**Background**

A specialist maker of linear axes sells through dealers to builders of assembly and handling machines. These customers need a compact belt-driven linear module: a carriage with a tool table that travels along a straight body, with a servo motor standing square to the body at one end, on its right side. It arrives ready to bolt down and plug in.

**Goals**

- Stroke 350 mm, with a 20 kg payload lying level, its centre of mass up to 100 mm above the table.
- Speed 750 mm/s, acceleration 10 m/s², continuous thrust 505 N.
- Return to a taught position within 0.1 mm.
- Signal both ends of travel and a home position at 24 V, through one M8 socket.
- If the loaded carriage overruns at full speed, with or without power, metal must not strike metal.
- Grease the guide and retension the belt with the module on its bench.

**Constraints**

- 400 a year, at a middle price.
- Body 65 mm wide; covers and fixings may stand out 20 mm a side. Over everything, including the drive: 800 mm long, 340 mm wide, 95 mm high, 10 kg.
- Motor: 400 W, 220 V servo, 1.27 N m at 3,000 rpm, 60 mm square and 130 mm long. Shaft 14 x 30 mm with a 5 mm key, spigot 50 x 3 mm, four M5 screws on a 70 mm circle. The customer's servo drive has an adjustable torque limit.
- Table: two rows 52 mm apart, five holes each at 25 mm pitch; the middle pair are 5 H7 dowel holes, the others M5.
- Bench: M5 threads in pairs 20 mm apart, in two rows 78 mm apart. The pairs' places along the body differ between machines.
- Clean, dry indoor use. The surrounding machine guards the moving parts.

# The design

**What one motor turn must do**

At 3,000 rpm the motor makes 50 turns a second, so 750 mm/s means 15 mm of travel a turn. With a 5 mm pitch belt there are two sensible ways: 5:1 and a 15-tooth pulley, or 10:1 and 30 teeth. The small pulley has a root diameter of about 18 mm. Bored for a 14 mm reducer shaft, it has a 2.2 mm wall, and the keyway cuts through that. So I take 30 teeth, 150 mm a turn and a bought 10:1 planetary reducer.

Thrust at the belt is 1.27 N m x 10 x 0.95 / 23.87 mm = 505 N. About 28 kg moves: payload, carriage and the rotor's inertia as felt at the belt, the last two estimated. At 10 m/s² that asks 280 N, or some 300 N with friction.

**Where 704 mm of body goes**

Stroke 350, overrun 2 x 17, carriage between its stop faces 170, bumpers 2 x 10 and pulley housings 2 x 65 make 704 mm. The pulleys stand 639 mm apart. Their axes lie 36 mm above the bench, which leaves 2 mm under the 68 mm square drive mount.

**An open-top extrusion as the frame**

One 6063 extrusion carries everything: a 40 mm opening above, a plinth for the guide and a closed passage below for the returning belt. Two rails side by side would resist roll better, but two 34 mm blocks need 68 mm and the body has 65. One size 15 rail with two blocks fits.

The blocks sit 62 mm apart. At 10 m/s² the payload's 200 N acts 122 mm above the belt's pull, so 24 N m becomes about 390 N up or down at each block, plus 100 N of weight. Size 15 blocks carry several kilonewtons.

A seat 15.3 mm wide is milled into the plinth, at 25 mm height. The rail lies against one flank of it, because an extruded surface is no datum for a guide.

The bench holes move from machine to machine, so fixed feet are out. Eight short clamps hook into a slot along each side and slide to where the holes are.

**Pulley bearings that ignore the extruded walls**

Boring the bearing seats in the profile's walls saves two parts, but puts a fit into two thin walls of a long piece. Instead, a milled 6061 housing drops into a pocket at each end. Its 37 mm seat is bored through in one pass, so both 6805 bearings line up. Belt tension pulls the housing against the pocket's inner end; the frame's top lips and the covers screwed to it have to keep it from tipping.

**Reducer to pulley, without play or a coupling**

A coupling between two shaft ends would move the reducer about 50 mm outward. The module would then be some 353 mm wide, over the limit. So the reducer's shaft enters a hollow C45 pulley shaft, 31 mm deep, and a collar closes the slit nose on it. The collar holds about 30 N m by friction, an estimate to be tested, against 600 N x 23.87 mm = 14.3 N m at the torque limit. The pulleys are shrunk on their shafts, so the keys have no play to take up.

The mount's pad passes through a window in the wall and seats on the housing. It has 0.25 mm of float all round: the shaft centres the reducer, and the mount's screws are tightened last.

**Keeping the short belt span taut**

The belt is 22 mm wide HTD 5M, polyurethane with steel cords. A sliding idler could tension it, but the belt's ends must be gripped at the carriage anyway. Tensioning there keeps both shafts fixed. Each end lies in twelve toothed grooves under a lugged clamp, which an M5 screw draws in. Each clamp moves 2.5 mm, together one belt pitch: 1.6 mm stretches the belt and 3.4 mm is left for retensioning.

A stretch of 0.13% in a belt of 540 kN stiffness gives 700 N. With the carriage at the motor's end, the short span takes 95% of the thrust. At 600 N its tension therefore runs from 130 to 1,270 N, against a working tension of 2,100 N. Motor and reducer could peak at 1,510 N, which would slacken the belt, so the drive's limit is set to 600 N.

**A carriage built round the belt clamps**

The carriage is a 6063 extrusion: a 63 mm table, a 36 mm neck through the opening and a tunnel for the clamps' tails. Tongues at both ends carry the clamps' heads and meet the bumpers. Milled hoods cover the heads. They end 1 mm below the table, so a tooling plate clears them.

**Stopping in 17 mm**

The limit sensors trip 1.5 mm past the stroke, and the bumpers are met at 17 mm. At 600 N, 28 kg needs 28 x 0.75² / (2 x 600) = 13.1 mm, plus 1.5 mm for a 2 ms delay: 14.6 of the 15.5 mm available. Without power the carriage coasts in with 8 J, which a solid polyurethane bumper 15 mm across must absorb. A motor still pushing at 600 N adds 2.7 J over 4.5 mm of crush.

Three slot sensors sit inside the wall and a flag rides on the carriage, so no cable moves. Their leads meet in a junction whose M8 socket lies flush in the wall.

**Making 400 a year**

Profile, carriage and clamps have constant sections, and about 280 m of profile a year suits a die. Extruding puts in the passages and slots; milling then cuts the seats for the guide and what changes along the length. Housings, mount, covers and belt clamps are milled, since their accuracy lies in bores and faces that a casting would need machined anyway. Shafts and spacers are turned. The end plate, table strip and flag are laser-cut sheet. Motor, reducer, guide, belt, bearings, collar and bumpers are bought.

**Assembly and service**

Sensors and leads go in first, while the profile is empty, then the rail and carriage. The housings follow. Each pulley is lowered in hot and its shaft pushed through; the spacers and bearings come next. The belt is threaded, clamped and tensioned. The reducer slides in with its mount, the collar is tightened through a port, and the motor follows.

Grease nipples lie in the table's sides. For retensioning, a hood comes off, the hold-down screws are eased and the tension screw is turned.

**Check against the brief**

- Stroke 350 mm: met, with 17 mm over at each end.
- Speed and acceleration: met by calculation, with the belt still taut at the motor's end; the collar's grip is to be tested.
- Continuous thrust: 505 N at the belt at an assumed 95%, but about 485 N at the table after friction. Unless the buyer counts it at the belt, the brief must allow a stronger motor.
- Payload height: met for driven motion; a bumper stop averages 8 J / 4.5 mm = 1,780 N, about 2.8 kN a block. Its peak on blocks and rail screws must be worked out, then tested.
- Return within 0.1 mm: to be tested. At the pulley that is 14 arcminutes, so the reducer's backlash must be specified below it.
- Signals and socket: met. The junction is shaped to this profile and must be made to order.
- Overrun: to be tested, with and without power. By calculation the powered stop has only 0.9 mm to spare before the bumper, which 1.2 ms more delay in the customer's controls would use up. If the bumper bottoms, it must be longer; 74 mm of length is free.
- Service on the bench: met, but tooling that overhangs the table blocks the hold-down screws.
- Size: 726 x 303.5 x 82 mm of 800 x 340 x 95, met. Body 65 mm, with clamps 15 mm out a side, met.
- Mass: 8.5 to 9 kg estimated, of 10, met; to be weighed.
- Motor, table and bench interfaces: met; the clamps reach any place between the side covers, or the drive mount, at the two ends.
- Price: not costed; quotes for 400 a year are needed.

Trade-offs I accept: the 22 mm belt leaves 9 mm open on each side of the slot, so this is for clean places. There is no brake, so it is for level use. The 600 N limit must be set at commissioning. A worn pulley has to be pressed off its shaft.

Still open: the housings bear on the frame mostly at floor height, below the middle of the belt's pull, so their tipping is to be tested, at the motor's end also without its cover, which goes on after the belt is tensioned. Before release, the top lips' share of the 1,400 N from both runs must be worked out; they may need a wider contact.

design.py (build123d, millimetres) builds the pieces and their assembly, and ends with product, the parts list, where each made piece names the folder of its shop programs. Its other words: bodies: what moves as one, the first standing still; joins: how the copies of a body hold; joints: a tree, each at 0 in the pose drawn; stops: copies that meet at the end of a range; couples: gears, screws, belts and cables; cables: drawn only; order: each copy with the way it comes from, and how far; show: about six seconds of the product at work; stands: false if it is held, hung or bolted down; mounted: what a wall, door or bench holds; set: formed after fitting; in_place: wound, tied or threaded where it sits; carries: the load of its use; yearly: how many are made in a year; spec: the ratings, loads, sizes and flows of such a product; drives: what moves each axis; tools: tool points with their payload; unit: two parts of one bought reducer or screw. Part 1 of 2:

FILE: design.py
"""Belt-driven linear module, 65 wide, 350 stroke, with a 10:1 reducer and a 400 W servo on its right side."""
import math

from build123d import *


# Base profile: y runs along it toward the idler, x toward the motor
BODY_W, PROFILE_L, BEVEL = 65, 704, 4
BODY_H, AXIS_Z = 64, 36
OPENING_W, LIP_T, LIP_BEVEL = 40, 4, 1
WALL_X, SHOULDER_X, SHOULDER_Z, LEDGE_X, LEDGE_Z = 30.4, 26, 50.3, 28, 35.4
FLOOR_Z, PLINTH_W, PLINTH_Z, RIB_X, RIB_Z = 23.3, 27, 26, 17, 27
RETURN_W, RETURN_Z = 28, (8, 15.8)  # passage for the belt's return run
VOID_X, VOID_Z = (16.5, 26), (10.5, 20.8)
NUT_NECK, NUT_W, NUT_Z = 4.6, 10.6, (17.4, 23)  # channel for the rail's nut strip
HOOK_Z, HOOK_DEPTH = (14.8, 18.3), 2.7  # side slot for the mounting clamps
GROOVE_Z, GROOVE_H, GROOVE_DEPTH = 30.5, 6.4, 2.5  # side groove for the sensor screws
SIDE_SLOT_Z, SIDE_SLOT = 55, (3.4, 1.5, 6, 3.9)  # T-slot for DIN 562 M3 square nuts, 5.5 x 1.8: neck, lip, width, depth
GATE_Y, GATE_L, GATE_R = 275, 9, 1.2  # where those nuts drop in
FOOT_SLOT_X, FOOT_SLOT = 12, (5.5, 1.8, 8.5, 5.5)  # T-slot for DIN 562 M5 square nuts
POCKET_W, POCKET_L, POCKET_R, POCKET_Z = 53, 65, 6, 12
PULLEY_Y = (PROFILE_L - POCKET_L) / 2
WALL_BORE = 37.5  # passes the bearings and clears the spigots, which centre in the housings
WALL_CUT = (BODY_W - POCKET_W) / 2 + 1  # through a pocket's wall
END_PORT, END_TOP = (25.5, 6), (20.5, 44.5)  # x and z of the end screws
CAP_T, PLATE_T, END_THREAD = 15, 3.04, 11

# Screws: pitch, tap drill, clearance, and diameter and height of the ISO 4762 head
PITCH = {3: 0.5, 4: 0.7, 5: 0.8, 6: 1}
TAP_DRILL = {3: 2.5, 4: 3.3, 5: 4.2, 6: 5}
CLEAR = {3: 3.4, 4: 4.5, 5: 5.5}
HEAD = {3: (5.5, 3), 4: (7, 4), 5: (8.5, 5)}
KEY_AF = {3: 2.5, 4: 3, 5: 4}
SINK = {3: 6.72, 4: 8.96}  # ISO 10642
BUTTON = {3: (5.7, 1.65, 2), 4: (7.6, 2.2, 2.5)}  # ISO 7380: the head's diameter, height and key
SPOT_D, SPOT_DEPTH, ACCESS_D = 8, 4.5, 7.5  # counterbore for M4, and the narrowest way for its head
LEAD_IN = 0.5

# Mounting clamps
CLAMP_W, CLAMP_H, CLAMP_L, CLAMP_LIP = 17.5, 17.8, 40, 2.5
CLAMP_HEEL, CLAMP_RELIEF = 3, 0.5  # it stands on its heel, so that the lip is drawn down
CLAMP_ROWS, CLAMP_PITCH, CLAMP_BORE, CLAMP_BORE_DEPTH = 78, 20, 9.5, 5.5
CLAMP_Y = (244, 154, -46, -246)

# Belt and pulleys, HTD 5M: 30 teeth give 150 a turn, 15 a motor turn
BELT_W, BELT_PITCH, BELT_T, BELT_TOOTH_H, BELT_TOOTH_R = 22, 5, 3.6, 2.1, 1.5
PULLEY_TEETH, PULLEY_D, PULLEY_FACE, PULLEY_L, PULLEY_BORE = 30, 46.6, 23, 26.2, 27
GULLET_R, GULLET_DEPTH, TIP_R = 1.65, 2.16, 0.45
FLANGE_D, FLANGE_T, FLANGE_SEAT, FLANGE_FLARE, RIM_D = 51, 1.2, 38, 0.5, 39
FLANGE_PLAY, RIM_W, RIM_RISE = 0.04, 1, 0.2  # the rim as turned
LEAD = PULLEY_TEETH * BELT_PITCH
LAND_Z = AXIS_Z + PULLEY_D / 2
BACK_T = BELT_T - BELT_TOOTH_H

# Pulley shafts in 6805 bearings; the drive's has DIN 6885 keys
BEARING = (25, 37, 7)
BEARING_X, SHAFT_END = 16, 24
SEAT_D, SEAT_BEVEL, JOURNAL_D = PULLEY_BORE + 0.05, 0.3, BEARING[0] + 0.01  # the pulleys are shrunk on at 120 C, and hold 100 N m without a key
PULLEY_KEY, PULLEY_KEYSEAT = (8, 7, 20), 4
DRIVE_D, DRIVE_KEY, DRIVE_KEYSEAT = 14, (5, 5, 25), 3  # both the reducer's and the motor's shaft
KEY_ROOM = 0.3
SPACER_D, SPACER_BORE, SPACER_NOSE, SPACER_TAPER, SPACER_L = 32, 27.2, 28.6, 1, BEARING_X - PULLEY_L / 2

# Clamp collar, which closes the drive shaft's slit nose on the reducer's shaft: about 30 N m by friction
LOCK_BORE, LOCK_D, LOCK_W, LOCK_X, LOCK_SLIT = 17, 36, 13, 26.5, 1.5
LOCK_SCREW_R, LOCK_SEAT, LOCK_SPOT = 12.5, 4.5, 9
SLIT_D, SLIT_W, DRIVE_END = LOCK_BORE - 0.02, 1, LOCK_X + LOCK_W
LOCK_PORT_D, LOCK_PORT_TURN = 6, -14  # the key's way to its screw, through the mount and along the profile's side groove

# Pulley housings, covers and drive mount
HOUSING_W, HOUSING_R, HOUSING_SLOT, HOUSING_STEP, CROSS_T = POCKET_W - 0.1, POCKET_R + 0.2, 27.6, 36, 6
CROSS_Z = 20  # the cross wall's half height, between the belt's two runs
COVER_L, COVER_H, COVER_T, COVER_R = 67, 50, 3.5, 3
COVER_SCREWS, COVER_THREAD = (38, 28), 8  # spacing up and along
SPIGOT_D, SPIGOT_BORE, SPIGOT_RECESS = BEARING[1] - 0.04, 33, 4.5
END_PLAY = 0.25  # at each bearing, so that a profile 0.3 under its width does not clamp them
SPIGOT_L = BODY_W / 2 - BEARING_X - BEARING[2] - END_PLAY
MOUNT_W, MOUNT_T = 68, 10.5
MOUNT_GAP, MOUNT_BORE, MOUNT_SPOT, MOUNT_SPOT_Z = 0.3, 40, 9, 6  # the plate stands clear of the extruded wall
PAD, PAD_R, PAD_PLAY, PAD_L = (44, 58), 6.5, 0.25, (BODY_W - HOUSING_W) / 2  # up and along; it passes the wall and seats on the housing
MOUNT_SCREWS, MOUNT_GRIP, MOUNT_THREAD = (32, 50), 6, 11  # up and along; they are driven from the far side
PILOT_D, PILOT_L, BOLT_CIRCLE = 50, 3, 70  # 60 frame servo face: spigot 50, four M5 on 70
BUMPER_D, BUMPER_L, BUMPER_BASE, BUMPER_STUD, BUMPER_Z = 15, 10, 1, 6, 45.5  # under the belt

# Ball guide, size 15, low blocks
RAIL_W, RAIL_H, RAIL_L, RAIL_Z, RAIL_PITCH, RAIL_HOLES, RAIL_SPOT = 15, 12.5, 570, 25, 60, 10, 5.3
RAIL_ROOM = 0.3  # the rail lies against the seat's -x flank, and has this room at the other
RAIL_SEAT = (-RAIL_W / 2, RAIL_W / 2 + RAIL_ROOM)
BLOCK_W, BLOCK_H, BLOCK_L, BLOCK_BODY, BLOCK_CLEAR, BLOCK_HOLES, BLOCK_Y = 34, 24, 57, 40, 4.5, 26, 31
STRIP_W, STRIP_T = 9.525, 5

# Carriage
STROKE, CARRIAGE_Y = 350, -100
TABLE_W, TABLE_L, TABLE_BEVEL, NOSE_L, NOSE_R = 63, 130, 2, 30, 10
TABLE_Z, NOSE_TOP, NECK_W, TONGUE_Z, TONGUE_L = (65, 82), 81, 36, (39, 52), 20
DATUM_T, DATUM_TOP, DATUM_L = 2.5, 51, 94  # the shoulder that lines up both blocks
TABLE_ROWS, TABLE_PITCH, TABLE_THREAD, DOWEL_D, DOWEL_DEPTH = 52, 25, 10, 5, 8
BAND_W, BAND_GROOVE, BAND_Z, BAND_T = 36, 39, (77.5, 79.4), 1.52
TUNNEL_W, TUNNEL_Z, RECESS_L = 24.6, (54.8, 64.8), 120
SEAT_Z = RAIL_Z + BLOCK_H
BLOCK_GRIP = 4.5  # what the block screws clamp: over one diameter, so that they keep their preload
WELL_D, WELL_Z = 8, SEAT_Z + BLOCK_GRIP  # wells for the block screws, under the strip
GREASE_X, GREASE_Y, GREASE_Z, GREASE_D = 15, 8, 72, 3
NOSE_SCREW, NOSE_SPOT = (18, 73), (6, 6.5)
NOSE_ROOMS = ((25, 25, 76.5), (38, 20, 69))  # width, length and top: for the lug, and for the hold-down screws
NOSE_THREAD, NIPPLE_THREAD, FLAG_THREAD, NOSE_ROOM_R = 8, 8, 6, 7
OVERTRAVEL = PULLEY_Y - POCKET_L / 2 - BUMPER_L - TABLE_L / 2 - TONGUE_L - STROKE / 2

# Belt clamps: a head on the tongue, under the end piece, and a tail in the carriage's tunnel
GRIP_W, GRIP_L, GRIP_TAIL, GRIP_TAIL_Z, GRIP_TOP, GRIP_R = 38, 17.5, 44, 55, 64.5, 2
GRIP_TEETH, GRIP_GROOVE, FIRST_GROOVE = 12, 3.175, 14
GRIP_CHANNEL, SQUEEZE = 22.6, 0.2
REBATE_X, REBATE_END, REBATE_Z = GRIP_CHANNEL / 2 - GRIP_R, -14, GRIP_TAIL_Z + 1  # under the tail's edges, over the block screws' heads
GRIP_SCREW_X, GRIP_SCREW_Y = 14.5, 4  # beside the belt
HOLD_Y, HOLD_SLOT = 78, (10.5, 13)  # the hold-down screws' place on the carriage, and the ends of their slots: one pitch of take-up in all
LUG_W, LUG_L, LUG_TOP, TENSION_Z, TENSION_THREAD = 14, 7, 75.5, 70, 14
BELT_PATH, BELT_TEETH = LEAD + 4 * PULLEY_Y, 253  # pitches between the clamps' first grooves
STRETCH = 0.0013  # 700 N in a belt of 540 kN
TAUT_PITCH = BELT_PITCH * (1 + STRETCH)
GROOVE_Y = (BELT_PATH - BELT_TEETH * TAUT_PITCH) / 2
GRIP_Y = GROOVE_Y - FIRST_GROOVE

# Sensors, under the top lip on the motor's side
SENSOR_X, SENSOR_Z, SENSOR_SIZE, SENSOR_GAP, SENSOR_THROAT = 20, 35.7, (10, 6, 13.4), 5, 7
SENSOR_TAB, SENSOR_HOLE_X, SENSOR_HOLES = (7, 22, 2), 23.6, 15
BRACKET_W, BRACKET_HOLES, ADJUST_L = 7.938, 7, 24  # square bar; each sensor can be set 8 either way
FLAG_T, FLAG_R, FLAG_L, FLAG_TOP, FLAG_TIP, FLAG_HOLE_Z, FLAG_HOLES = 0.91, 1, 26, 56, 25.5, 52, 9
BEAM_Z = SENSOR_Z + SENSOR_SIZE[2] / 2
TRIP = STROKE / 2 + 1.5 + FLAG_L / 2  # the limits trip 1.5 past the stroke, and stay dark up to a crushed bumper
SENSOR_Y = (BLOCK_Y - TRIP, -90, BLOCK_Y + TRIP)  # near limit, home, far limit
SOCKET_Y, SOCKET_Z, SOCKET_D, SOCKET_PLAY = -270, 42.5, 10, 0.2
JUNCTION_X, JUNCTION_L, JUNCTION_Z, JUNCTION_HOLES, JUNCTION_THREAD = 21, 28, (27.5, 49.5), 16, 5
PLUG, PLUG_GRIP, PLUG_DEPTH, PLUG_X, PLUG_Z = (4, 5.4, 8), 0.04, 4, 24.5, (31.5, 38.5, 45.5)
LEAD_D, CLIP_Y, CLIP_SIZE, CLIP_T = 2.2, (-217, -10, 70, 150), (8, 8, 7), 0.8

# Reducer: lengths from its output face
REDUCER_X, REDUCER_L, REDUCER_W, BARREL_D = BODY_W / 2 + MOUNT_T, 83, 62, 60
OUT_FLANGE, OUT_CORNERS, IN_BLOCK, IN_CORNERS = 8, 82, 19, 80
SEAMS, BARREL_SCREWS = (13, 51.5), (18.7, 46.3)
OUT_SHAFT, OUT_SHOULDER, NEST_D, NEST_L = 35, 3.25, 50, 9.5
OUT_BEARING, OUT_BEARING_Z, IN_BEARING, IN_BEARING_Z = (17, 35, 10), (-1.5, 11.5), (20, 42, 12), 47.5
MODULE, SUN_TEETH, PLANET_TEETH, RING_TEETH, GEAR_Z, GEAR_W = 0.4, 12, 48, 108, 27.5, 11
CARRIER_D, PIN_D, NEEDLE_D, COLLAR_D, COLLAR_Z, PINCH_R = 38, 6, 9, 32, (62, 77), 11
ORBIT = MODULE * (SUN_TEETH + PLANET_TEETH) / 2
RATIO = 1 + RING_TEETH / SUN_TEETH

# Motor: lengths from its flange
MOTOR_X, MOTOR_W, MOTOR_L, MOTOR_FLANGE, MOTOR_CAP, MOTOR_NOTCH = REDUCER_X + REDUCER_L, 60, 130, 7.5, 25, 20
POWER_OUTLET, SIGNAL_OUTLET = (89, 20, 18, 9.5, 2), (125.7, 6.5, 14, 5.5, 1)  # place, length, height, stand-off, bevel
MOTOR_SHAFT, STATOR_D, AIR_GAP, STATOR_Z, COIL_END, SLOTS, POLES = 30, 52, (28, 29), (24, 76), 7, 12, 10
FRONT_BEARING, FRONT_BEARING_Z, REAR_BEARING, REAR_BEARING_Z = (15, 35, 11), 2, (12, 28, 8), 95
SHIELD_Z, DISC_Z, READER_Z = (15, 94), 112, 117

LOW = (Align.CENTER, Align.CENTER, Align.MIN)
HIGH = (Align.CENTER, Align.CENTER, Align.MAX)
SIDES = (1, -1)
COVERS = ((-PULLEY_Y, -1), (PULLEY_Y, 1), (PULLEY_Y, -1))  # the y and the side of each cover


def facing(way, *points):
    """Places whose z points out of a face."""
    return Locations(*[Plane(origin=p, z_dir=way) for p in points])


def round_part(*outline):
    """A body of revolution about z, from (radius, z) corners."""
    with BuildPart() as body:
        with BuildSketch(Plane.XZ):
            Polygon(*outline, align=None)
        revolve(axis=Axis.Z)
    return body.part


def ring(bore, outside, start, end):
    return round_part((bore / 2, start), (outside / 2, start), (outside / 2, end), (bore / 2, end))


def drilled(d, depth):
    """A blind hole with the point of a 140 degree drill."""
    return round_part((0, 0), (0, -depth - d / 2 * math.tan(math.radians(20))), (d / 2, -depth), (d / 2, 0))


def core_depth(size, depth):
    return depth + math.ceil(3 * PITCH[size])


def tapped(size, depth):
    """A blind thread, at its major diameter, with its core hole."""
    with BuildPart() as hole:
        add(drilled(TAP_DRILL[size], core_depth(size, depth)))
        Cylinder(size / 2, depth, align=HIGH)
    return hole.part


def window(x, y, radius=0):
    """A rectangle between two x and two y."""
    with BuildSketch() as shape:
        with Locations((sum(x) / 2, sum(y) / 2)):
            Rectangle(abs(x[1] - x[0]), abs(y[1] - y[0]))
        if radius:
            fillet(shape.vertices(), radius)
    return shape.sketch


def slab(x, y, z):
    """A box between two x, two y and two z."""
    with BuildPart() as box:
        with Locations((sum(x) / 2, sum(y) / 2, sum(z) / 2)):
            Box(abs(x[1] - x[0]), abs(y[1] - y[0]), abs(z[1] - z[0]))
    return box.part


def both_sides(half):
    """An outline from its right half."""
    return [*half, *[(-x, z) for x, z in reversed(half) if x]]


def t_slot(neck, lip, width, depth):
    """Its mouth at the origin, cut toward +y."""
    with BuildSketch() as slot:
        Polygon(*both_sides([(neck / 2, 0), (neck / 2, lip), (width / 2, lip), (width / 2, depth)]), align=None)
        fillet(slot.vertices().filter_by(lambda v: abs(v.X) > neck / 2 + 0.1), 0.4)
    return slot.sketch


def body_outline():
    with BuildSketch() as outline:
        Rectangle(BODY_W, BODY_H, align=(Align.CENTER, Align.MIN))
        chamfer(outline.vertices().group_by(Axis.Y)[-1], BEVEL)
        fillet(outline.vertices().group_by(Axis.Y)[0], 1)
    return outline.sketch


def end_screws():
    return [(side * x, z) for x, z in (END_PORT, END_TOP) for side in SIDES]


def corners(size):
    return [(a * size[0] / 2, b * size[1] / 2) for b in SIDES for a in SIDES]


def bolt_circle():
    return PolarLocations(BOLT_CIRCLE / 2, 4, 45)


# Frame

def profile_section():
    lip, under = OPENING_W / 2, BODY_H - LIP_T
    chamber = [(PLINTH_W / 2 - 1, PLINTH_Z), (PLINTH_W / 2, PLINTH_Z - 1), (PLINTH_W / 2, FLOOR_Z), (RIB_X, FLOOR_Z), (RIB_X, RIB_Z - 1),
               (RIB_X + 1, RIB_Z), (lip, RIB_Z), (lip, FLOOR_Z), (LEDGE_X, FLOOR_Z), (LEDGE_X, LEDGE_Z), (WALL_X, LEDGE_Z), (WALL_X, SHOULDER_Z),
               (SHOULDER_X, SHOULDER_Z), (SHOULDER_X, under), (lip, under), (lip, BODY_H - LIP_BEVEL), (lip + LIP_BEVEL, BODY_H)]
    with BuildSketch() as section:
        add(body_outline())
        Polygon(*both_sides(chamber), align=None, mode=Mode.SUBTRACT)
        fillet(section.vertices().filter_by(lambda v: lip - 0.1 < abs(v.X) < WALL_X + 0.1 and FLOOR_Z - 0.1 < v.Y < under + 0.1), 0.5)
        add(window((-RETURN_W / 2, RETURN_W / 2), RETURN_Z, 1), mode=Mode.SUBTRACT)
        with Locations((0, PLINTH_Z)):
            add(t_slot(NUT_NECK, PLINTH_Z - NUT_Z[1], NUT_W, PLINTH_Z - NUT_Z[0]), rotation=180, mode=Mode.SUBTRACT)
        for side in SIDES:
            face = side * BODY_W / 2
            add(window([side * x for x in VOID_X], VOID_Z, 1.5), mode=Mode.SUBTRACT)
            add(window((face - HOOK_DEPTH, face + HOOK_DEPTH), HOOK_Z, 0.4), mode=Mode.SUBTRACT)
            add(window((face - GROOVE_DEPTH, face + GROOVE_DEPTH), (GROOVE_Z - GROOVE_H / 2, GROOVE_Z + GROOVE_H / 2), 0.4), mode=Mode.SUBTRACT)
            with Locations((face, SIDE_SLOT_Z)):
                add(t_slot(*SIDE_SLOT), rotation=side * 90, mode=Mode.SUBTRACT)
            with Locations((side * FOOT_SLOT_X, 0)):
                add(t_slot(*FOOT_SLOT), mode=Mode.SUBTRACT)
            with Locations((side * END_PORT[0], END_PORT[1])):
                Circle(TAP_DRILL[4] / 2, mode=Mode.SUBTRACT)
    return section.sketch


def make_base_profile():
    with BuildPart() as profile:
        with BuildSketch(Plane.XZ):
            add(profile_section())
        extrude(amount=PROFILE_L / 2, both=True)
        # pockets for the pulley housings, open to the ends
        with BuildSketch(Plane.XY.offset(POCKET_Z)):
            for end in SIDES:
                add(window((-POCKET_W / 2, POCKET_W / 2), (end * (PULLEY_Y - POCKET_L / 2), end * (PULLEY_Y + POCKET_L)), POCKET_R))
        extrude(amount=BODY_H, mode=Mode.SUBTRACT)
        # seat for the rail, with its datum flank on the side of the carriage's shoulder
        add(slab(RAIL_SEAT, (-PROFILE_L / 2, PROFILE_L / 2), (RAIL_Z, PLINTH_Z)), mode=Mode.SUBTRACT)
        # the covers' spigots and screws pass the walls
        for y, side in COVERS:
            with facing((side, 0, 0), (side * BODY_W / 2, y, AXIS_Z)):
                Hole(WALL_BORE / 2, WALL_CUT)
                Cone(WALL_BORE / 2 - LEAD_IN, WALL_BORE / 2 + LEAD_IN, 2 * LEAD_IN, align=HIGH, mode=Mode.SUBTRACT)
            with facing((side, 0, 0), *[(side * BODY_W / 2, y + along, AXIS_Z + up) for up, along in corners(COVER_SCREWS)]):
                Hole(CLEAR[4] / 2, WALL_CUT)
        # window for the drive mount's pad, and across from it the way in for the mount's screws
        with BuildSketch(Plane.YZ.offset(BODY_W / 2 - WALL_CUT)):
            with Locations((-PULLEY_Y, AXIS_Z)):
                RectangleRounded(PAD[1] + 2 * PAD_PLAY, PAD[0] + 2 * PAD_PLAY, PAD_R)
        extrude(amount=BODY_W / 2, mode=Mode.SUBTRACT)
        with facing((-1, 0, 0), *[(-BODY_W / 2, along - PULLEY_Y, AXIS_Z + up) for up, along in corners(MOUNT_SCREWS)]):
            Hole(ACCESS_D / 2, WALL_CUT)
        # a gate through the lips of each side slot
        for side in SIDES:
            with BuildSketch(Plane.YZ.offset(side * BODY_W / 2)):
                with Locations((GATE_Y, SIDE_SLOT_Z)):
                    RectangleRounded(GATE_L, SIDE_SLOT[2], GATE_R)
            extrude(amount=-side * (SIDE_SLOT[1] + 0.5), mode=Mode.SUBTRACT)
        # slots in which the sensors are set, and the holes for their socket and its screws
        with BuildSketch(Plane.YZ.offset(LEDGE_X - 1)):
            with Locations(*[(y, GROOVE_Z) for y in SENSOR_Y]):
                SlotCenterToCenter(ADJUST_L, CLEAR[3])
            with Locations((SOCKET_Y, SOCKET_Z)):
                Circle((SOCKET_D + SOCKET_PLAY) / 2)
            with Locations((SOCKET_Y, GROOVE_Z)), GridLocations(JUNCTION_HOLES, 0, 2, 1):
                Circle(CLEAR[3] / 2)
        extrude(amount=BODY_W / 2, mode=Mode.SUBTRACT)
        for end in SIDES:
            with facing((0, end, 0), *[(side * END_PORT[0], end * PROFILE_L / 2, END_PORT[1]) for side in SIDES]):
                Hole(2, END_THREAD)
    return profile.part


def clamp_section():
    """x from the side of the profile."""
    outer = CLAMP_W - CLAMP_LIP
    with BuildSketch() as section:
        Polygon((0, CLAMP_RELIEF), (outer - CLAMP_HEEL - 1, CLAMP_RELIEF), (outer - CLAMP_HEEL, 0), (outer, 0), (outer, CLAMP_H),
                (-CLAMP_LIP, CLAMP_H), (-CLAMP_LIP, HOOK_Z[0]), (0, HOOK_Z[0]), align=None)
        fillet(section.vertices().filter_by(lambda v: v.X < -1 or v.X > outer - 1), 0.5)
    return section.sketch


def make_mounting_clamp():
    with BuildPart() as clamp:
        with BuildSketch(Plane.XZ):
            add(clamp_section())
        extrude(amount=CLAMP_L / 2, both=True)
        with Locations(((CLAMP_ROWS - BODY_W) / 2, 0, CLAMP_H)), GridLocations(0, CLAMP_PITCH, 1, 2):
            CounterBoreHole(CLEAR[5] / 2, CLAMP_BORE / 2, CLAMP_BORE_DEPTH)  # for the user's ISO 4762 M5
    return clamp.part


def make_pulley_housing():
    """About the pulley's axis, +y toward the stroke. It fills the pocket flush."""
    top, bottom, half = BODY_H - AXIS_Z, POCKET_Z - AXIS_Z, POCKET_L / 2
    slot = (-HOUSING_SLOT / 2, HOUSING_SLOT / 2)
    with BuildPart() as housing:
        with BuildSketch(Plane.XY.offset(bottom)) as plan:
            Rectangle(HOUSING_W, POCKET_L)
            fillet(plan.vertices().group_by(Axis.Y)[-1], HOUSING_R)
        extrude(amount=top - bottom)
        chamfer(housing.edges().group_by(Axis.Z)[0], LEAD_IN)
        with BuildSketch(Plane.XZ):
            Polygon(*both_sides([(HOUSING_STEP / 2 - 1, top - 1), (HOUSING_STEP / 2, top)]), align=None)
        extrude(amount=half, both=True, mode=Mode.SUBTRACT)
        # room for the pulley, and for the belt over and under the cross wall
        add(slab(slot, (-half, half - CROSS_T), (bottom, top)), mode=Mode.SUBTRACT)
        add(slab(slot, (0, half), (CROSS_Z, top)), mode=Mode.SUBTRACT)
        add(slab(slot, (0, half), (bottom, -CROSS_Z)), mode=Mode.SUBTRACT)
        # H7 seat for two 6805 bearings and the spigots, with its lead-ins
        r, w = BEARING[1] / 2, HOUSING_W / 2
        add(round_part((0, -w), (r + LEAD_IN, -w), (r, LEAD_IN - w), (r, w - LEAD_IN), (r + LEAD_IN, w), (0, w)), rotation=(0, 90, 0), mode=Mode.SUBTRACT)
        for side in SIDES:
            with facing((side, 0, 0), *[(side * w, y, z) for z, y in corners(COVER_SCREWS)]):
                add(tapped(4, COVER_THREAD), mode=Mode.SUBTRACT)
        # the mount's screws pass the far cheek and the pulley, and bear in the cheek on the motor's side; at the idler these holes stay empty
        with facing((-1, 0, 0), *[(-w, y, z) for z, y in corners(MOUNT_SCREWS)]):
            CounterBoreHole(CLEAR[4] / 2, ACCESS_D / 2, HOUSING_W - MOUNT_GRIP)
        with facing((0, -1, 0), *[(side * END_TOP[0], -half, END_TOP[1] - AXIS_Z) for side in SIDES]):
            add(tapped(4, END_THREAD), mode=Mode.SUBTRACT)
        with facing((0, 1, 0), (0, half, BUMPER_Z - AXIS_Z)):
            Hole(2, CROSS_T)
    return housing.part


def spigot():
    """It passes the wall, enters the housing and keeps the bearing's outer ring."""
    r = SPIGOT_D / 2
    return round_part((0, 0), (0, -SPIGOT_L), (r - LEAD_IN, -SPIGOT_L), (r, LEAD_IN - SPIGOT_L), (r, 0))


def make_side_cover():
    with BuildPart() as cover:
        with BuildSketch():
            RectangleRounded(COVER_H, COVER_L, COVER_R)
        extrude(amount=COVER_T)
        add(spigot())
        with Locations((0, 0, -SPIGOT_L)):
            Cylinder(SPIGOT_BORE / 2, SPIGOT_RECESS, align=LOW, mode=Mode.SUBTRACT)
        with Locations((0, 0, COVER_T)), GridLocations(*COVER_SCREWS, 2, 2):
            CounterSinkHole(CLEAR[4] / 2, SINK[4] / 2, counter_sink_angle=90)
    return cover.part


def lock_screw():
    """Across the collar's slit, about the drive shaft's own z."""
    return Plane(origin=(LOCK_SCREW_R, -LOCK_SEAT, LOCK_X + LOCK_W / 2), z_dir=(0, -1, 0))


def lock_port():
    """The same line in the mount, with the collar turned to the port."""
    return Plane(Pos(0, 0, -BODY_W / 2) * Rot(0, 0, LOCK_PORT_TURN) * lock_screw().location)


def make_drive_mount():
    """From the profile's side at z = 0. Its pad sits square on the face that is cut with the bearing seat.
    The reducer's shaft is its pilot: the pad floats in its window until the collar is tight, so nothing forces the two shafts out of line."""
    r, floor = PILOT_D / 2, MOUNT_T - PILOT_L - 0.5
    with BuildPart() as mount:
        with BuildSketch(Plane.XY.offset(-PAD_L)):
            RectangleRounded(*PAD, PAD_R)
        extrude(amount=PAD_L + MOUNT_GAP)
        chamfer(mount.edges().group_by(Axis.Z)[0], LEAD_IN)
        with BuildSketch(Plane.XY.offset(MOUNT_GAP)):
            RectangleRounded(MOUNT_W, MOUNT_W, COVER_R)
        extrude(amount=MOUNT_T - MOUNT_GAP)
        Hole(MOUNT_BORE / 2)
        # H7 seat for the reducer's spigot, and its four screws from behind
        add(round_part((0, floor), (r, floor), (r, MOUNT_T - LEAD_IN), (r + LEAD_IN, MOUNT_T), (0, MOUNT_T)), mode=Mode.SUBTRACT)
        with facing((0, 0, -1), (0, 0, -PAD_L)):
            with bolt_circle():
                CounterBoreHole(CLEAR[5] / 2, MOUNT_SPOT / 2, PAD_L + MOUNT_SPOT_Z)
        with facing((0, 0, -1), *[(x, y, -PAD_L) for x, y in corners(MOUNT_SCREWS)]):
            add(tapped(4, MOUNT_THREAD), mode=Mode.SUBTRACT)
        with Locations(lock_port()):
            Cylinder(LOCK_PORT_D / 2, MOUNT_W / 2, align=LOW, mode=Mode.SUBTRACT)
    return mount.part


def make_idler_cap():
    with BuildPart() as cap:
        with BuildSketch():
            add(body_outline())
        extrude(amount=CAP_T)
        with Locations(*[(x, z, CAP_T) for x, z in end_screws()]):
            CounterBoreHole(CLEAR[4] / 2, SPOT_D / 2, SPOT_DEPTH)
    return cap.part


def make_end_plate():
    with BuildPart() as plate:
        with BuildSketch():
            add(body_outline())
        extrude(amount=PLATE_T)
        with Locations(*[(x, z, PLATE_T) for x, z in end_screws()]):
            CounterSinkHole(CLEAR[4] / 2, SINK[4] / 2, counter_sink_angle=90)
    return plate.part


def rail_holes():
    return [(k - (RAIL_HOLES - 1) / 2) * RAIL_PITCH for k in range(RAIL_HOLES)]


def make_nut_strip():
    with BuildPart() as strip:
        Box(STRIP_W, RAIL_L, STRIP_T, align=HIGH)
        with Locations(*[(0, y) for y in rail_holes()]):
            Hole(2)
    return strip.part


# Pulleys and their shafts, each about z

def gullet():
    """One tooth space on +x: the centre of its root, and the centre of the tip radius beside it."""
    root, tip = PULLEY_D / 2 - GULLET_DEPTH + GULLET_R, PULLEY_D / 2 - TIP_R
    angle = math.acos((root ** 2 + tip ** 2 - (GULLET_R + TIP_R) ** 2) / (2 * root * tip))
    return Vector(root, 0), Vector(tip * math.cos(angle), tip * math.sin(angle))


def pulley_section():
    """HTD 5M toothed bar, with a tooth on +x."""
    root, tip = gullet()
    flank, crest = root + (tip - root).normalized() * GULLET_R, tip.normalized() * PULLEY_D / 2
    low = lambda p: Vector(p.X, -p.Y)
    with BuildSketch() as section:
        with BuildLine():
            for k in range(PULLEY_TEETH):
                at = lambda p, step=0: p.rotate(Axis.Z, (k + 0.5 + step) * 360 / PULLEY_TEETH)
                RadiusArc(at(low(crest)), at(low(flank)), -TIP_R)
                ThreePointArc(at(low(flank)), at(root - Vector(GULLET_R, 0)), at(flank))
                RadiusArc(at(flank), at(crest), -TIP_R)
                RadiusArc(at(crest), at(low(crest), 1), -PULLEY_D / 2)
        make_face()
    return section.sketch


def make_pulley(rolled=True):
    """One piece for both ends; the idler leaves its keyway empty. Its two rims are rolled over the flanges; before that they stand straight."""
    face, end, seat = PULLEY_FACE / 2, PULLEY_L / 2, (FLANGE_SEAT - FLANGE_PLAY) / 2
    rim = [(seat, face + FLANGE_T), (RIM_D / 2, face + FLANGE_T), (RIM_D / 2, end)] if rolled else [(seat, end + RIM_RISE), (seat - RIM_W, end + RIM_RISE), (seat - RIM_W, end)]
    hub = [(seat, face), *rim, (PULLEY_BORE / 2 + LEAD_IN, end), (PULLEY_BORE / 2, end - LEAD_IN)]
    with BuildPart() as pulley:
        with BuildSketch():
            add(pulley_section())
            Circle(PULLEY_BORE / 2, mode=Mode.SUBTRACT)
        extrude(amount=face, both=True)
        add(round_part(*hub, *[(r, -z) for r, z in reversed(hub)]))
        add(slab((0, PULLEY_BORE / 2 + PULLEY_KEY[1] - PULLEY_KEYSEAT + KEY_ROOM), (-PULLEY_KEY[0] / 2, PULLEY_KEY[0] / 2), (-PULLEY_L, PULLEY_L)), mode=Mode.SUBTRACT)
    return pulley.part


def make_pulley_flange():
    """The belt's side at z = 0, flared to lead the belt in."""
    with BuildPart() as flange:
        with BuildSketch(Plane.XZ):
            Polygon((FLANGE_SEAT / 2, 0), (PULLEY_D / 2, 0), (FLANGE_D / 2, FLANGE_FLARE), (FLANGE_D / 2, FLANGE_T), (FLANGE_SEAT / 2, FLANGE_T), align=None)
        revolve(axis=Axis.Z)
    return flange.part


def keyseat(width, length, floor, middle):
    """A round-ended seat along z, open toward +x."""
    with BuildPart() as seat:
        with BuildSketch(Plane.YZ.offset(floor)):
            with Locations((0, middle)):
                SlotOverall(length, width, rotation=90)
        extrude(amount=width)
    return seat.part


def shaft_outline(end):
    """Journal and shoulder from the middle to one end."""
    seat, journal = SEAT_D / 2, JOURNAL_D / 2
    return [(seat, BEARING_X - SEAT_BEVEL), (seat - SEAT_BEVEL, BEARING_X), (journal, BEARING_X), (journal, end - LEAD_IN), (journal - LEAD_IN, end)]


def pulley_shaft(end):
    with BuildPart() as shaft:
        with BuildSketch(Plane.XZ):
            Polygon((0, -SHAFT_END), *[(r, -z) for r, z in reversed(shaft_outline(SHAFT_END))], *shaft_outline(end), (0, end), align=None)
        revolve(axis=Axis.Z)
    return shaft.part


def make_idler_shaft():
    with BuildPart() as shaft:
        add(pulley_shaft(SHAFT_END))
    return shaft.part


def make_drive_shaft():
    """Hollow: 14 H7 with a DIN 6885 keyway takes 31 of the reducer's shaft and all of its key. The collar closes the slit nose on it."""
    r, nose = DRIVE_D / 2, SLIT_D / 2
    with BuildPart() as shaft:
        add(pulley_shaft(LOCK_X))
        add(round_part((0, LOCK_X), (nose, LOCK_X), (nose, DRIVE_END - SEAT_BEVEL), (nose - SEAT_BEVEL, DRIVE_END), (0, DRIVE_END)))
        add(keyseat(PULLEY_KEY[0], PULLEY_KEY[2], PULLEY_BORE / 2 - PULLEY_KEYSEAT, 0), mode=Mode.SUBTRACT)
        add(round_part((0, -SHAFT_END), (r, -SHAFT_END), (r, DRIVE_END - LEAD_IN), (r + LEAD_IN, DRIVE_END), (0, DRIVE_END)), mode=Mode.SUBTRACT)
        add(slab((-(r + DRIVE_KEY[1] - DRIVE_KEYSEAT + KEY_ROOM), 0), (-DRIVE_KEY[0] / 2, DRIVE_KEY[0] / 2), (-SHAFT_END, DRIVE_END)), mode=Mode.SUBTRACT)
        add(slab((0, LOCK_BORE), (-SLIT_W / 2, SLIT_W / 2), (LOCK_X, DRIVE_END)), mode=Mode.SUBTRACT)
    return shaft.part


def make_spacer():
    """Its nose touches the bearing's inner ring only."""
    bore = SPACER_BORE / 2
    with BuildPart() as spacer:
        with BuildSketch(Plane.XZ):
            Polygon((bore, 0), (SPACER_D / 2, 0), (SPACER_D / 2, SPACER_L - SPACER_TAPER), (SPACER_NOSE / 2, SPACER_L), (bore, SPACER_L), align=None)
        revolve(axis=Axis.Z)
    return spacer.part


# Carriage: heights count from the mounting face

def carriage_section(stock=0):
    """stock: what the extrusion has over the table's two pads."""
    under, top = TABLE_Z
    band, edge = BAND_W / 2, TABLE_W / 2
    half = [(NECK_W / 2, TONGUE_Z[0]), (NECK_W / 2, under), (edge, under), (edge, top - TABLE_BEVEL), (edge - TABLE_BEVEL - stock, top + stock),
            (band + TABLE_BEVEL + stock, top + stock), (band, top - TABLE_BEVEL), (band, BAND_Z[1]), (BAND_GROOVE / 2, BAND_Z[1]), (BAND_GROOVE / 2, BAND_Z[0])]
    with BuildSketch() as section:
        Polygon(*both_sides(half), align=None)
        add(window((-BLOCK_W / 2 - DATUM_T, 0), (TONGUE_Z[0], DATUM_TOP)))
        fillet(section.vertices().filter_by(lambda v: v.Y < under + 0.1), 0.5)
        add(window((-TUNNEL_W / 2, TUNNEL_W / 2), TUNNEL_Z, 0.5), mode=Mode.SUBTRACT)
    return section.sketch


def block_screws():
    return [(a * BLOCK_HOLES / 2, end * BLOCK_Y + b * BLOCK_HOLES / 2) for end in SIDES for b in SIDES for a in SIDES]


def table_holes(steps):
    return [(side * TABLE_ROWS / 2, k * TABLE_PITCH) for side in SIDES for k in steps]


def make_carriage():
    across, end_y = (-TABLE_W, TABLE_W), TABLE_L / 2
    with BuildPart() as carriage:
        with BuildSketch(Plane.XZ):
            add(carriage_section())
        extrude(amount=end_y + TONGUE_L, both=True)
        # a tongue at each end carries a belt clamp and meets the bumper
        for end in SIDES:
            add(slab(across, (end * end_y, end * TABLE_L), (TONGUE_Z[1], TABLE_Z[1])), mode=Mode.SUBTRACT)
        with Locations(*[(side * GRIP_SCREW_X, end * HOLD_Y, TONGUE_Z[1]) for end in SIDES for side in SIDES]):
            Hole(2)
        # the blocks lie in the recess between, both against one shoulder
        with BuildSketch(Plane.XY.offset(TONGUE_Z[0])):
            Rectangle(TABLE_W, RECESS_L)
            add(window((-TABLE_W, -BLOCK_W / 2), (-DATUM_L / 2, DATUM_L / 2)), mode=Mode.SUBTRACT)
        extrude(amount=SEAT_Z - TONGUE_Z[0], mode=Mode.SUBTRACT)
        with Locations(*[(x, y, BAND_Z[0]) for x, y in block_screws()]):
            CounterBoreHole(CLEAR[4] / 2, WELL_D / 2, BAND_Z[0] - WELL_Z)
        # tool face: eight M5, and two 5 H7 holes for ISO 2338 dowels
        with Locations(*[(x, y, TABLE_Z[1]) for x, y in table_holes((-2, -1, 1, 2))]):
            add(tapped(5, TABLE_THREAD), mode=Mode.SUBTRACT)
        with Locations(*[(x, y, TABLE_Z[1]) for x, y in table_holes((0,))]):
            add(drilled(DOWEL_D - 0.2, DOWEL_DEPTH + 2), mode=Mode.SUBTRACT)
            Hole(DOWEL_D / 2, DOWEL_DEPTH)
        for end in SIDES:
            with facing((0, end, 0), (0, end * end_y, TENSION_Z)):
                add(tapped(5, TENSION_THREAD), mode=Mode.SUBTRACT)
            with facing((0, end, 0), *[(side * NOSE_SCREW[0], end * end_y, NOSE_SCREW[1]) for side in SIDES]):
                add(tapped(3, NOSE_THREAD), mode=Mode.SUBTRACT)
            # a grease way from the side to each block
            with facing((end, 0, 0), (end * TABLE_W / 2, end * GREASE_Y, GREASE_Z)):
                add(tapped(6, NIPPLE_THREAD), mode=Mode.SUBTRACT)
                add(drilled(GREASE_D, TABLE_W / 2 - GREASE_X), mode=Mode.SUBTRACT)
            with facing((0, 0, -1), (end * GREASE_X, end * GREASE_Y, SEAT_Z)):
                add(drilled(GREASE_D, GREASE_Z - SEAT_Z + 2), mode=Mode.SUBTRACT)
        with facing((1, 0, 0), *[(NECK_W / 2, BLOCK_Y + k * FLAG_HOLES / 2, FLAG_HOLE_Z) for k in SIDES]):
            add(tapped(3, FLAG_THREAD), mode=Mode.SUBTRACT)
    return carriage.part


def make_table_strip():
    with BuildPart() as strip:
        with BuildSketch():
            RectangleRounded(BAND_GROOVE - 0.6, TABLE_L - 0.4, 0.8)
        extrude(amount=BAND_T)
    return strip.part


def make_end_piece():
    """A hood over the belt clamp, from the end of the table at y = 0."""
    with BuildPart() as hood:
        with BuildSketch(Plane.XY.offset(TABLE_Z[0])) as plan:
            Rectangle(TABLE_W, NOSE_L, align=(Align.CENTER, Align.MIN))
            fillet(plan.vertices().group_by(Axis.Y)[-1], NOSE_R)
        extrude(amount=NOSE_TOP - TABLE_Z[0])
        for width, length, top in NOSE_ROOMS:
            with BuildSketch(Plane.XY.offset(TABLE_Z[0])):
                RectangleRounded(width, 2 * length, NOSE_ROOM_R)
            extrude(amount=top - TABLE_Z[0], mode=Mode.SUBTRACT)
        with facing((0, 1, 0), *[(side * NOSE_SCREW[0], NOSE_L, NOSE_SCREW[1]) for side in SIDES]):
            CounterBoreHole(CLEAR[3] / 2, NOSE_SPOT[0] / 2, NOSE_SPOT[1])
    return hood.part


def grip_plan(radius=GRIP_R):
    """The head begins at y = 0; the tail runs toward -y and has a lead-in."""
    tail = GRIP_CHANNEL / 2
    with BuildSketch() as plan:
        Polygon(*both_sides([(tail, -GRIP_TAIL), (tail, 0), (GRIP_W / 2, 0), (GRIP_W / 2, GRIP_L)]), align=None)
        chamfer(plan.vertices().group_by(Axis.Y)[0], 1)
        if radius:
            fillet(plan.vertices().filter_by(lambda v: abs(v.Y) < 0.1 and abs(v.X) < tail + 0.1), radius)
    return plan.sketch


def grip_screws():
    return [(side * GRIP_SCREW_X, GRIP_SCREW_Y) for side in SIDES]


def grip_grooves():
    return [FIRST_GROOVE - k * BELT_PITCH for k in range(GRIP_TEETH)]


def hold_slots():
    with BuildSketch() as slots:
        with Locations(*[(side * GRIP_SCREW_X, sum(HOLD_SLOT) / 2) for side in SIDES]):
            SlotCenterToCenter(HOLD_SLOT[1] - HOLD_SLOT[0], CLEAR[4], rotation=90)
    return slots.sketch


def make_toothed_clamp():
    """Twelve whole HTD 5M grooves hold the belt's end, as many teeth as count on the pulley."""
    with BuildPart() as clamp:
        with BuildSketch(Plane.XY.offset(TONGUE_Z[1])):
            add(grip_plan())
            add(hold_slots(), mode=Mode.SUBTRACT)
        extrude(amount=LAND_Z - TONGUE_Z[1])
        add(slab((-GRIP_W, GRIP_W), (-GRIP_TAIL, 0), (TONGUE_Z[1], GRIP_TAIL_Z)), mode=Mode.SUBTRACT)
        # a rebate under each edge of the tail passes the heads of the block screws
        with BuildSketch(Plane.XY.offset(GRIP_TAIL_Z)):
            for side in SIDES:
                add(window((side * REBATE_X, side * GRIP_W), (-GRIP_TAIL - GRIP_R, REBATE_END), GRIP_R))
        extrude(amount=REBATE_Z - GRIP_TAIL_Z, mode=Mode.SUBTRACT)
        with BuildSketch(Plane.YZ):
            with Locations(*[(y, LAND_Z) for y in grip_grooves()]):
                SlotOverall(2 * GULLET_DEPTH, GRIP_GROOVE, rotation=90)
        extrude(amount=GRIP_W, both=True, mode=Mode.SUBTRACT)
        with Locations(*[(x, y, LAND_Z) for x, y in grip_screws()]):
            Hole(1.5)
    return clamp.part


def make_lug_clamp():
    """It presses the belt into the grooves, and the tunnel's roof backs its tail.
    The tension screw draws it by its lug to any setting, while two screws through the slots hold it down; tightened, they lock it on the tongue."""
    back = (LAND_Z, LAND_Z + BACK_T - SQUEEZE)
    with BuildPart() as clamp:
        with BuildSketch(Plane.XY.offset(LAND_Z)):
            add(grip_plan())
            add(hold_slots(), mode=Mode.SUBTRACT)
        extrude(amount=GRIP_TOP - LAND_Z)
        add(slab((-GRIP_W, GRIP_W), (-GRIP_TAIL, 0), back), mode=Mode.SUBTRACT)
        add(slab((-GRIP_CHANNEL / 2, GRIP_CHANNEL / 2), (0, GRIP_L), back), mode=Mode.SUBTRACT)
        add(slab((-LUG_W / 2, LUG_W / 2), (0, LUG_L), (GRIP_TOP, LUG_TOP)))
        with Locations(*[(x, y, GRIP_TOP) for x, y in grip_screws()]):
            CounterSinkHole(CLEAR[3] / 2, SINK[3] / 2, counter_sink_angle=90)
        with facing((0, -1, 0), (0, 0, TENSION_Z)):
            Hole(CLEAR[5] / 2, LUG_L)
    return clamp.part


def angle_section(corner, leg_x, leg_z, t, r):
    """Sheet bent square: from its outer corner one leg runs leg_x across and the other leg_z up."""
    x, z = corner
    dx, dz = math.copysign(t, leg_x), math.copysign(t, leg_z)
    with BuildSketch() as section:
        outline = [(x, z), (x + leg_x, z), (x + leg_x, z + dz), (x + dx, z + dz), (x + dx, z + leg_z), (x, z + leg_z)]
        Polygon(*outline, align=None)
        fillet(section.vertices().sort_by_distance((x + dx, z + dz, 0))[0], r)
        fillet(section.vertices().sort_by_distance((x, z, 0))[0], r + t)
    return section.sketch


def make_sensor_flag():
    root, blade = NECK_W / 2, BEAM_Z - FLAG_T / 2
    with BuildPart() as flag:
        with BuildSketch(Plane.XZ):
            add(angle_section((root, blade), FLAG_TIP - root, FLAG_TOP - blade, FLAG_T, FLAG_R))
        extrude(amount=FLAG_L / 2, both=True)
        with facing((1, 0, 0), *[(root + FLAG_T, k * FLAG_HOLES / 2, FLAG_HOLE_Z) for k in SIDES]):
            Hole(CLEAR[3] / 2, FLAG_T)
    return flag.part


def make_sensor_bracket():
    """A solid bar, so that its four M3 screws have 4 of thread each."""
    with BuildPart() as bracket:
        with BuildSketch(Plane.XZ):
            add(window((LEDGE_X - BRACKET_W, LEDGE_X), (SENSOR_Z - BRACKET_W, SENSOR_Z)))
        extrude(amount=SENSOR_TAB[1] / 2, both=True)
        with facing((1, 0, 0), *[(LEDGE_X, k * BRACKET_HOLES / 2, GROOVE_Z) for k in SIDES]):
            Hole(1.5, BRACKET_W)
        with Locations(*[(SENSOR_HOLE_X, k * SENSOR_HOLES / 2, SENSOR_Z) for k in SIDES]):
            Hole(1.5, BRACKET_W)
    return bracket.part


# Bought: belt, guide, collar, bumpers and sensors

def belt_point(s, depth):
    """y and z from the pulleys' line, at s along the pitch line from the top of the drive pulley, and depth inside the belt's land."""
    wrap, run, r = LEAD / 2, 2 * PULLEY_Y, PULLEY_D / 2 - depth
    half, s = divmod(s % (2 * (wrap + run)), wrap + run)
    a = min(s, wrap) / wrap * math.pi
    point = Vector(-PULLEY_Y - r * math.sin(a) + max(s - wrap, 0), r * math.cos(a))
    return -point if half else point


FIRST_TOOTH = -PULLEY_Y - (CARRIAGE_Y - GROOVE_Y)  # in the first groove of the near clamp


def pulley_turn(start):
    """The angle at which a pulley meshes, whose wrap begins at start."""
    tooth = FIRST_TOOTH + round((start + LEAD / 4 - FIRST_TOOTH) / TAUT_PITCH) * TAUT_PITCH
    return (math.remainder(tooth - start, BELT_PITCH) - 1.5 * BELT_PITCH) * 360 / LEAD


DRIVE_TURN, IDLER_TURN = pulley_turn(0), pulley_turn(BELT_PATH / 2)


def make_belt():
    # Both ends lie in the carriage's tunnel, where they are drawn joined
    spare = int(GROOVE_Y / TAUT_PITCH) - 1
    teeth = [FIRST_TOOTH + k * TAUT_PITCH for k in range(-spare, BELT_TEETH + spare + 1)]
    inside = []
    for s, after in zip(teeth, teeth[1:] + teeth[:1]):
        foot = belt_point(s + BELT_TOOTH_R, 0)
        inside += [Edge.make_three_point_arc(belt_point(s - BELT_TOOTH_R, 0), belt_point(s, BELT_TOOTH_H), foot), Edge.make_line(foot, belt_point(after - BELT_TOOTH_R, 0))]
    with BuildPart() as belt:
        with BuildSketch(Plane.YZ):
            SlotCenterToCenter(2 * PULLEY_Y, PULLEY_D + 2 * BACK_T)
            add(Face(Wire(inside)), mode=Mode.SUBTRACT)
        extrude(amount=BELT_W / 2, both=True)
    return belt.part


def rail_outline(play=0):
    w, h = RAIL_W / 2 + play, RAIL_H + play
    return both_sides([(w, 0), (w, 5), (w - 1.5, 6.5), (w - 1.5, 8), (w, 9.5), (w, h - 1), (w - 1, h)])


def make_guide_rail():
    with BuildPart() as rail:
        with BuildSketch(Plane.XZ):
            Polygon(*rail_outline(), align=None)
        extrude(amount=RAIL_L / 2, both=True)
        with Locations(*[(0, y, RAIL_H) for y in rail_holes()]):
            CounterBoreHole(CLEAR[4] / 2, ACCESS_D / 2, RAIL_SPOT)
    return rail.part


def make_guide_block():
    with BuildPart() as block:
        add(slab((-BLOCK_W / 2, BLOCK_W / 2), (-BLOCK_BODY / 2, BLOCK_BODY / 2), (BLOCK_CLEAR, BLOCK_H)))
        add(slab((0.3 - BLOCK_W / 2, BLOCK_W / 2 - 0.3), (-BLOCK_L / 2, BLOCK_L / 2), (BLOCK_CLEAR, BLOCK_H - 0.5)))  # end caps with seals
        with BuildSketch(Plane.XZ):
            Polygon(*rail_outline(0.03), align=None)
        extrude(amount=BLOCK_L, both=True, mode=Mode.SUBTRACT)
        with Locations((0, 0, BLOCK_H)), GridLocations(BLOCK_HOLES, BLOCK_HOLES, 2, 2):
            Hole(2, 6.5)
        with Locations((GREASE_X - 0.5, GREASE_Y - BLOCK_Y, BLOCK_H)):  # grease port
            Cylinder(2.2, 1, align=HIGH)
            Hole(1, 4)
    return block.part

def make_clamp_collar():
    """About the drive shaft's own z; its keyway clears the reducer's key."""
    with BuildPart() as collar:
        add(ring(LOCK_BORE, LOCK_D, LOCK_X, DRIVE_END))
        chamfer(collar.edges().filter_by(GeomType.CIRCLE), LEAD_IN)
        add(slab((0, LOCK_D), (-LOCK_SLIT / 2, LOCK_SLIT / 2), (LOCK_X, DRIVE_END)), mode=Mode.SUBTRACT)
        add(slab((-(LOCK_BORE / 2 + DRIVE_KEY[1] - DRIVE_KEYSEAT + KEY_ROOM), 0), (-DRIVE_KEY[0] / 2, DRIVE_KEY[0] / 2), (LOCK_X, DRIVE_END)), mode=Mode.SUBTRACT)
        with Locations(lock_screw()):
            Cylinder(LOCK_SPOT / 2, LOCK_D / 2, align=LOW, mode=Mode.SUBTRACT)
            Hole(2.5, LOCK_D)
            Hole(CLEAR[5] / 2, LOCK_SEAT)
    return collar.part


def make_bumper():
    """Solid: crushed by half, it takes the 8 J of the rated load coasting at full speed."""
    with BuildPart() as bumper:
        with BuildSketch(Plane.XY.offset(BUMPER_BASE)):
            Circle(BUMPER_D / 2)
        extrude(amount=BUMPER_L - BUMPER_BASE)
        fillet(bumper.edges().sort_by(Axis.Z)[-1], 1)
    return bumper.part


def make_bumper_stud():
    """The steel base on which the bumper is cast."""
    with BuildPart() as stud:
        add(round_part(*shank(4, BUMPER_STUD), (2, 0), (BUMPER_D / 2, 0), (BUMPER_D / 2, BUMPER_BASE), (0, BUMPER_BASE)))
    return stud.part


def make_sensor():
    depth, thick, height = SENSOR_SIZE
    with BuildPart() as sensor:
        add(slab((0, depth), (-thick / 2, thick / 2), (0, height)))
        add(slab((0, SENSOR_THROAT), (-thick, thick), ((height - SENSOR_GAP) / 2, (height + SENSOR_GAP) / 2)), mode=Mode.SUBTRACT)
        add(slab((0, SENSOR_TAB[0]), (-SENSOR_TAB[1] / 2, SENSOR_TAB[1] / 2), (0, SENSOR_TAB[2])))
        with Locations(*[(SENSOR_HOLE_X - SENSOR_X, k * SENSOR_HOLES / 2) for k in SIDES]):
            Hole(1.6)
    return sensor.part


def plug_places():
    return [Plane(origin=(PLUG_X, JUNCTION_L / 2 - PLUG_DEPTH, z), x_dir=(1, 0, 0), z_dir=(0, 1, 0)).location for z in PLUG_Z]


def make_sensor_plug(under=0):
    """From its tip; one bevelled corner is its key. under: how much narrower its socket is, to grip it."""
    with BuildPart() as plug:
        with BuildSketch() as section:
            Rectangle(PLUG[0] - under, PLUG[1] - under)
            chamfer(section.vertices().group_by(Axis.X)[-1].sort_by(Axis.Y)[-1], 1)
        extrude(amount=PLUG[2])
    return plug.part


def make_sensor_socket():
    """A potted junction that joins three keyed sockets to one M8 socket (IEC 61076-2-104), flush with the wall; the user's plug locks in its M8 x 1 thread."""
    along, step, back = (-JUNCTION_L / 2, JUNCTION_L / 2), LEDGE_Z + SOCKET_PLAY, WALL_X - SOCKET_PLAY
    cavity = make_sensor_plug(PLUG_GRIP)
    with BuildPart() as socket:
        add(slab((JUNCTION_X, LEDGE_X), along, (JUNCTION_Z[0], step)))
        add(slab((JUNCTION_X, back), along, (step, JUNCTION_Z[1])))
        with facing((1, 0, 0), (back, 0, SOCKET_Z)):
            Cylinder(SOCKET_D / 2, BODY_W / 2 - back, align=LOW)
        with BuildSketch(Plane.YZ.offset(BODY_W / 2)):
            with Locations((0, SOCKET_Z)):
                Circle(4)
                Circle(2.7, mode=Mode.SUBTRACT)
                with Locations((2.7, 0)):
                    Rectangle(1, 1)
                with PolarLocations(1.6, 6, 30):
                    Circle(0.4)
        extrude(amount=-7, mode=Mode.SUBTRACT)
        with facing((1, 0, 0), *[(LEDGE_X, k * JUNCTION_HOLES / 2, GROOVE_Z) for k in SIDES]):
            Hole(1.5, JUNCTION_THREAD)
        with Locations(*plug_places()):
            add(cavity, mode=Mode.SUBTRACT)
    return socket.part


def make_lead_clip():
    """It sticks to the wall and closes the trough over the leads."""
    arm, length, height = CLIP_SIZE
    with BuildPart() as clip:
        with BuildSketch(Plane.XZ):
            add(angle_section((LEDGE_X, RIB_Z + 0.2), -arm, height, CLIP_T, 0.5))
        extrude(amount=length / 2, both=True)
    return clip.part


# Bought: standard parts

def hex_socket(across, depth):
    with BuildPart() as socket:
        with BuildSketch():
            RegularPolygon(across / 2, 6, major_radius=False)
        extrude(amount=-depth)
    return socket.part


def shank(size, length):
    return [(0, -length), (size * 0.38, -length), (size / 2, size * 0.12 - length)]


def make_cap_screw(size, length):
    d, h = HEAD[size]
    with BuildPart() as screw:
        add(round_part(*shank(size, length), (size / 2, 0), (d / 2, 0), (d / 2, 0.9 * h), (0.45 * d, h), (0, h)))
        with Locations((0, 0, h)):
            add(hex_socket(KEY_AF[size], 0.55 * h), mode=Mode.SUBTRACT)
    return screw.part


def make_sunk_screw(size, length):
    with BuildPart() as screw:
        add(round_part(*shank(size, length), (size / 2, (size - SINK[size]) / 2), (SINK[size] / 2, 0), (0, 0)))
        add(hex_socket(KEY_AF[size] - 0.5, 0.44 * size), mode=Mode.SUBTRACT)
    return screw.part


def make_button_screw(size, length):
    d, h, key = BUTTON[size]
    with BuildPart() as screw:
        add(round_part(*shank(size, length), (size / 2, 0), (d / 2, 0), (d / 2, 0.15 * h), (0.455 * d, 0.4 * h), (0.22 * d, h), (0, h)))
        with Locations((0, 0, h)):
            add(hex_socket(key, 0.6 * h), mode=Mode.SUBTRACT)
    return screw.part


def make_grease_nipple():
    with BuildPart() as nipple:
        add(round_part((0.75, -6), (2.5, -6), (3, -5.5), (3, 0), (2.2, 0), (0.75, -1.2)))
        Box(0.8, 6, 0.8, align=HIGH, mode=Mode.SUBTRACT)
    return nipple.part


def make_key(width, height, length):
    """Along z, standing on x = 0."""
    with BuildPart() as key:
        with BuildSketch(Plane.YZ):
            SlotOverall(length, width, rotation=90)
        extrude(amount=height)
    return key.part


def race(bore, outside):
    return bore + 0.32 * (outside - bore)


def make_inner_ring(bore, outside, width):
    with BuildPart() as inner:
        add(ring(bore, race(bore, outside), 0, width))
    return inner.part


def make_outer_ring(bore, outside, width):
    """With its balls and seals."""
    with BuildPart() as outer:
        add(ring(race(bore, outside) + 0.06, outside, 0, width))
        for z in (0, width - 0.3):
            add(ring(bore, outside - 0.3 * (outside - bore), z, z + 0.3), mode=Mode.SUBTRACT)
    return outer.part


# Bought: the reducer, about z from its output face

def gear_outline(teeth, tip, root, thin, start=0):
    """Involute teeth of 20 degrees; tip and root in modules from the pitch circle, thin the backlash."""
    pitch = MODULE * teeth / 2
    base = pitch * math.cos(math.radians(20))
    involute = lambda r: math.sqrt(max(r / base, 1) ** 2 - 1) - math.acos(min(base / r, 1))
    flank = [(r, (math.pi * MODULE / 2 - thin) / (2 * pitch) + involute(pitch) - involute(r)) for r in (pitch - root * MODULE, pitch, pitch + tip * MODULE)]
    tooth = [(r, -a) for r, a in flank] + flank[::-1]
    return [(r * math.cos(t), r * math.sin(t)) for k in range(teeth) for r, a in tooth for t in [a + (k + start) * 2 * math.pi / teeth]]


def square_flange(diagonal):
    with BuildSketch() as flange:
        Rectangle(REDUCER_W, REDUCER_W)
        Circle(diagonal / 2, mode=Mode.INTERSECT)
    return flange.sketch


def barrel_screws():
    return [Rot(0, 0, a) * Pos(BARREL_D / 2 + 0.3, 0, z) * Rot(0, 90, 0) for z in BARREL_SCREWS for a in range(0, 360, 90)]


def barrel_screw_body():
    return round_part((0, -8.5), (2, -8.5), (2, -2.6), (4, -0.6), (4, 0), (0, 0))


def make_barrel_screw():
    with BuildPart() as screw:
        add(barrel_screw_body())
        for turn in (0, 90):
            with BuildSketch(Plane.XZ.rotated((0, 0, turn))):
                Polygon((-2.4, 0), (-0.8, -2.2), (0.8, -2.2), (2.4, 0), align=None)
            extrude(amount=0.55, both=True, mode=Mode.SUBTRACT)
    return screw.part


def make_reducer_front():
    with BuildPart() as front:
        with BuildSketch():
            add(square_flange(OUT_CORNERS))
        extrude(amount=OUT_FLANGE)
        pilot, seat, nest = PILOT_D / 2 - 0.01, OUT_BEARING[1] / 2, SEAMS[0] + NEST_L
        add(round_part((0, -PILOT_L), (pilot - LEAD_IN, -PILOT_L), (pilot, LEAD_IN - PILOT_L), (pilot, 1), (BARREL_D / 2, 1), (BARREL_D / 2, SEAMS[0] - 0.2),
                       (BARREL_D / 2 - 0.2, SEAMS[0]), (NEST_D / 2, SEAMS[0]), (NEST_D / 2, nest), (0, nest)))
        Hole(seat)
        add(ring(2 * seat - 3, 2 * seat + 1, OUT_BEARING_Z[0] + OUT_BEARING[2], OUT_BEARING_Z[1]))
        add(ring(OUT_BEARING[0] + 0.4, 2 * seat + 1, -PILOT_L, OUT_BEARING_Z[0] - 0.3))  # shaft seal
        with Locations((0, 0, OUT_FLANGE)), bolt_circle():  # tapped M5
            Hole(2.5, OUT_FLANGE)
        with Locations(*barrel_screws()):
            add(barrel_screw_body(), mode=Mode.SUBTRACT)
    return front.part


def make_ring_gear():
    with BuildPart() as gear:
        add(ring(NEST_D, BARREL_D, *SEAMS))
        chamfer(gear.edges().filter_by(GeomType.CIRCLE).group_by(SortBy.RADIUS)[-1], 0.2)
        with BuildSketch(Plane.XY.offset(SEAMS[0] + NEST_L)):
            Circle(NEST_D / 2 + 1)
            Polygon(*gear_outline(RING_TEETH, 1.25, 0.9, -0.04, 0.5), align=None, mode=Mode.SUBTRACT)
        extrude(amount=SEAMS[1] - SEAMS[0] - 2 * NEST_L)
        with Locations(*barrel_screws()):
            add(barrel_screw_body(), mode=Mode.SUBTRACT)
    return gear.part


def clamp_port():
    return Plane(origin=(-PINCH_R, -REDUCER_W / 2, sum(COLLAR_Z) / 2), z_dir=(0, -1, 0))
